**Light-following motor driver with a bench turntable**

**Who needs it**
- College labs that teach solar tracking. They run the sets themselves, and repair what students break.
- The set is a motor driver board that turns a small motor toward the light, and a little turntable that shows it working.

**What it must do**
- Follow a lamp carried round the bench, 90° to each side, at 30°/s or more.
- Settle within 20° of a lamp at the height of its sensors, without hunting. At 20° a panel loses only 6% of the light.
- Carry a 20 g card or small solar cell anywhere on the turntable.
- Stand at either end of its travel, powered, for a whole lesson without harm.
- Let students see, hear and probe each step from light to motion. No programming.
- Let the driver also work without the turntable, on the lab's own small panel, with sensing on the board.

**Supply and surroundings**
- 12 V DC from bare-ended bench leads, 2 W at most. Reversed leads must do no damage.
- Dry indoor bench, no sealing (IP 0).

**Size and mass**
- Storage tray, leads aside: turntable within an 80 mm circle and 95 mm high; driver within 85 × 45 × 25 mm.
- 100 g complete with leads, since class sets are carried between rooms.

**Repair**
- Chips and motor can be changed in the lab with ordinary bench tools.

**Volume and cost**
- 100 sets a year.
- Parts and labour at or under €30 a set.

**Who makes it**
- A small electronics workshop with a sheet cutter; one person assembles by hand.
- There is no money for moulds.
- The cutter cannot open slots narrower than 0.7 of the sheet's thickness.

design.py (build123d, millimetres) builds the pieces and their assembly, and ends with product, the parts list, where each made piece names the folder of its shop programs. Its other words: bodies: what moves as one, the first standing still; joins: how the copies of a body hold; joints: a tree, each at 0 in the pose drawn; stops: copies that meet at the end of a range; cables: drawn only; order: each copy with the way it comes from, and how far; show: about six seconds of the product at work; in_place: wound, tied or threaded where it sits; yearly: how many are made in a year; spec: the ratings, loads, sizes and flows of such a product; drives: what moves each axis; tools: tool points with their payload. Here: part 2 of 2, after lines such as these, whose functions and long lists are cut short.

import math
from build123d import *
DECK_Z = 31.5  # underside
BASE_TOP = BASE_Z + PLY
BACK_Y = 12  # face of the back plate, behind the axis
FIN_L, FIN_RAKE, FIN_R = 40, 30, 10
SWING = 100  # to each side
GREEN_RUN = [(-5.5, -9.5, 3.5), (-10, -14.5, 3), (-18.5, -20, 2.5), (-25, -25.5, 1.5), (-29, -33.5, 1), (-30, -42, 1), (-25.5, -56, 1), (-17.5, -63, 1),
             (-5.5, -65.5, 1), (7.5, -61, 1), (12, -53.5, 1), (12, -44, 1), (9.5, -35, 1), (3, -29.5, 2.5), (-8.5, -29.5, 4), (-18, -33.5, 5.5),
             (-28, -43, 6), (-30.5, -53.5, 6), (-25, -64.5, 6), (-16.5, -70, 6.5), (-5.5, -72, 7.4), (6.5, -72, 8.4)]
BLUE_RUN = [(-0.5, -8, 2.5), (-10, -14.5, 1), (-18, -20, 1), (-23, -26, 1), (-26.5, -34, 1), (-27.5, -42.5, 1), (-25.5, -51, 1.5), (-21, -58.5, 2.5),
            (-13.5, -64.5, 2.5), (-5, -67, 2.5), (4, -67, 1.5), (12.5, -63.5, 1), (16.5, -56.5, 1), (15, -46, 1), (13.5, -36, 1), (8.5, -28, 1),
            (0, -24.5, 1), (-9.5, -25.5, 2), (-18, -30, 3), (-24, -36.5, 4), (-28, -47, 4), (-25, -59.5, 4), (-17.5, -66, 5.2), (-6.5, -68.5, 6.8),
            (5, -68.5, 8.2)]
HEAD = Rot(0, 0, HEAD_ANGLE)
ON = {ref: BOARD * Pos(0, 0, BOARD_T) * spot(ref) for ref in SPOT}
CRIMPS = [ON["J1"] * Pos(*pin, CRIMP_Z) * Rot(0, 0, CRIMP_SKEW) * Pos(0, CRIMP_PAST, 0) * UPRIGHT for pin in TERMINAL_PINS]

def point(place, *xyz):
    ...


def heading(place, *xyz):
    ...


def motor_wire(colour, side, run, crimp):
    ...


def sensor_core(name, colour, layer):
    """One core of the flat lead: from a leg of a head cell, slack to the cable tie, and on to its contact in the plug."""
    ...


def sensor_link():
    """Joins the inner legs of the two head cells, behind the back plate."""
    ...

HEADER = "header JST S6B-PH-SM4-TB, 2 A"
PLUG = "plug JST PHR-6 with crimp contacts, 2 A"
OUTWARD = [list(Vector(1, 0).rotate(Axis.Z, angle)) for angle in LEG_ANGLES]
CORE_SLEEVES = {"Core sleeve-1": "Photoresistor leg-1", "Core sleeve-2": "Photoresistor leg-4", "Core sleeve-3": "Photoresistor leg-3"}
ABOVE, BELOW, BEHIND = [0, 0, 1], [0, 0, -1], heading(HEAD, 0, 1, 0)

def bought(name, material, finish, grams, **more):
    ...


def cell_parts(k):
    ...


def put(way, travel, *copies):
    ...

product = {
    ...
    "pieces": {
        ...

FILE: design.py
        "Small socket contacts": bought("IC socket DIP-8", "phosphor bronze, tinned", "tin", 0.17),
        "Amplifier": bought("dual amplifier NE5532N, DIP-8", "epoxy", "#333336 plastic", 0.42),
        "Amplifier legs": bought("dual amplifier NE5532N, DIP-8", "copper, tinned", "tin", 0.08),
        "Header": bought(HEADER, "pa66", "#d2c6ae plastic", 0.4),
        "Header pins": bought(HEADER, "brass, tinned", "tin", 0.12),
        "Plug": bought(PLUG, "pa66", "white plastic", 0.25),
        "Plug contacts": bought(PLUG, "phosphor bronze, tinned", "tin", 0.1),
        "Crimp pin": bought("crimp pin terminal 1 mm, for 0.35 mm2", "brass, tinned", "tin", 0.12),
        "Black sleeve": bought("heat-shrink sleeve 3.2 mm, black", "polyolefin", "black plastic", 0.02),
        "Red sleeve": bought("heat-shrink sleeve 3.2 mm, red", "polyolefin", "#b83848 plastic", 0.02),
    },
    "bodies": {
        "stand": ["Deck-1"],
        "head": ["Motor shaft-1", "Hub-1", "Disc-1", "Head base-1", "Back plate-1", "Fin-1",
                 *cell_parts(1), *cell_parts(2), "Glue bead-1", "Glue bead-2", *CORE_SLEEVES, "Cable tie-1"],
    },
    "joins": [
        *[[f"Leg-{k}", plate, "glue"] for k in (1, 2, 3) for plate in ("Deck-1", "Motor cradle-1")],
        ["Motor cradle-1", "Deck-1", "glue"],
        # The flat drives the hub. A drop of weak threadlocker keeps it on the shaft; warmed, it lets the head pull off at any angle
        ["Hub-1", "Motor shaft-1", "glue"],
        ["Hub-1", "Disc-1", "glue"],
        ["Hub-1", "Head base-1", "glue"],
        ["Head base-1", "Disc-1", "glue"],
        ["Fin-1", "Head base-1", "glue"],
        ["Back plate-1", "Head base-1", "glue"],
        ["Back plate-1", "Fin-1", "glue"],
        ["Cable tie-1", "Fin-1", "tie"],
        *[[f"Glue bead-{k}", held, "glue"] for k in (1, 2) for held in ("Back plate-1", *cell_parts(k)[1:])],
        *[[f"Photoresistor leg-{k}", "Board-1", "solder"] for k in (5, 6, 7, 8)],
        *[[pins, "Board-1", "solder"] for pins in ("Relay pins-1", "Relay pins-2", "Regulator pins-1", "Terminal cages-1", "Terminal cages-2",
                                                   "Long socket contacts-1", "Small socket contacts-1", "Header pins-1")],
        # Chips and plug are held by spring contacts and pull out by hand
        ["Gate chip legs-1", "Long socket contacts-1", "press"],
        ["Amplifier legs-1", "Small socket contacts-1", "press"],
        ["Plug contacts-1", "Header pins-1", "press"],
        # The sleeves are shrunk on with hot air
        ["Black sleeve-1", "Crimp pin-1", "crimp"],
        ["Red sleeve-1", "Crimp pin-2", "crimp"],
        *[[sleeve, leg, "crimp"] for sleeve, leg in CORE_SLEEVES.items()],
    ],
    "joints": [{"name": "azimuth", "type": "hinge", "on": "stand", "moves": "head", "at": [0, 0, DECK_Z], "axis": [0, 0, 1], "range": [-SWING, SWING]}],
    "stops": [{"joint": "azimuth", "at": side * SWING, "between": ["Fin-1", "Deck-1"]} for side in (-1, 1)],
    # The 12 V winding is fed with 5 V, so that the motor may stand against a stop for good: it then takes 0.083 A and 0.4 W, and
    # gives 0.12 N m, where its gears bear 0.25. The speed is that with the head alone; at the rated torque it is 39 degrees a second
    "drives": [{"joint": "azimuth", "by": ["Gearbox-1", "Motor shaft-1"], "rated": 0.05, "peak": 0.12, "speed": 66, "brake": False}],
    "tools": [{"on": "Fin-1", "at": list(point(HEAD, 0, BACK_Y - FIN_L, BASE_TOP)), "payload_kg": 0.02}],
    # Rails
    #   +12V    from J2 through the resettable fuse F1 (0.5 A) and the polarity diode D7, 0.13 A at most: U1, U2, U3 and the window ladder
    #   +5V     U3 (switching module, 1 A), 0.16 A at most: one relay coil at a time, the motor through the relay contacts, and the lamp D3
    #   BRIDGE  +12V through R1, and back to ground as RETURN through R13, 16 mA in full sun: the head cells
    # Motor, on +5V, 0.015 A at work and 0.083 A stalled: K1 to J1.1 and the blue wire, K2 to J1.2 and the green wire; the two wires
    #   change places if the head turns away from the light. At rest both relays hold the motor's leads on ground, which brakes it;
    #   it has no other brake, and no encoder.
    # Head cells, in series: red core from BRIDGE (J3.5), orange core from their middle (J3.4) through R18 to U2, brown core to RETURN (J3.6).
    # The board's own two cells end on J3.1 to J3.3, which the lead's plug leaves empty: they take no part while the head is plugged in.
    #   A second plug, packed loose, links them to J3.4 to J3.6 when the driver works alone.
    # There is no stop button: without the supply both relays drop out.
    "cables": [
        motor_wire("#3d4e6e", 1, BLUE_RUN, CRIMPS[0]),
        motor_wire("#21695a", -1, GREEN_RUN, CRIMPS[1]),
        sensor_core("brown", "#5a3c32", 1),
        sensor_core("red", "#96383a", 0),
        sensor_core("orange", "#b8663a", -1),
        sensor_link(),
    ],
    "order": [
        {"put": ["Deck-1"]},
        put(BELOW, 20, "Gearbox-1", "Motor-1", "Motor shaft-1"),
        put(ABOVE, 12, "Clamp plate-1"),
        put(ABOVE, 12, "Motor screw-1", "Motor screw-2"),
        put(BELOW, 28, "Motor cradle-1"),
        *[put(way, 25, f"Leg-{k}") for k, way in enumerate(OUTWARD, 1)],
        {"group": "sensor head", "steps": [
            {"put": ["Disc-1"]},
            put(ABOVE, 10, "Head base-1"),
            put(ABOVE, 15, "Fin-1"),
            put(BEHIND, 25, "Back plate-1"),
            put(BELOW, 10, "Hub-1"),
            *[put(-BEHIND, 50, *cell_parts(k)) for k in (1, 2)],
            put(BEHIND, 10, "Glue bead-1", "Glue bead-2"),
            put(BEHIND, 10, *CORE_SLEEVES),
            {"put": ["Cable tie-1"], "in_place": "tied"},
        ]},
        put(ABOVE, 12, "@sensor head"),  # the motor is run first until the flat of its shaft faces the rear
        {"group": "driver", "steps": [
            {"put": ["Board-1"]},
            put(ABOVE, 10, "Header-1", "Header pins-1"),
            put(ABOVE, 12, "Long socket-1", "Long socket contacts-1"),
            put(ABOVE, 12, "Small socket-1", "Small socket contacts-1"),
            *[put(ABOVE, 12, *cell_parts(k)) for k in (3, 4)],
            *[put(ABOVE, 16, f"Terminal-{k}", f"Terminal cages-{k}", f"Terminal screws-{k}") for k in (1, 2)],
            put(ABOVE, 16, "Regulator-1", "Regulator pins-1"),
            *[put(ABOVE, 22, f"Relay-{k}", f"Relay pins-{k}") for k in (1, 2)],
            put(BELOW, 10, *[f"Standoff-{k}" for k in (1, 2, 3, 4)]),
            put(ABOVE, 12, *[f"Board screw-{k}" for k in (1, 2, 3, 4)]),
            put(ABOVE, 16, "Gate chip-1", "Gate chip legs-1"),
            put(ABOVE, 16, "Amplifier-1", "Amplifier legs-1"),
        ]},
        put(ABOVE, 90, "@driver"),
        {"group": "blue wire end", "steps": [{"put": ["Crimp pin-1"]}, put(heading(CRIMPS[0], 0, 0, -1), 16, "Black sleeve-1")]},
        put(heading(CRIMPS[0], 0, 0, 1), 12, "@blue wire end"),
        {"group": "green wire end", "steps": [{"put": ["Crimp pin-2"]}, put(heading(CRIMPS[1], 0, 0, -1), 16, "Red sleeve-1")]},
        put(heading(CRIMPS[1], 0, 0, 1), 12, "@green wire end"),
        put(heading(ON["J3"], 0, -1, 0), 10, "Plug-1", "Plug contacts-1"),
    ],
    "show": [
        {"move": {"azimuth": 50}, "seconds": 1.6, "steady": True},
        {"move": {"azimuth": -55}, "seconds": 3.2, "steady": True},
        {"move": {"azimuth": 0}, "seconds": 1.7, "steady": True},
    ],
    "spec": {"grams": 83, "volts": 12, "watts": 1.5, "ip": 0},
}
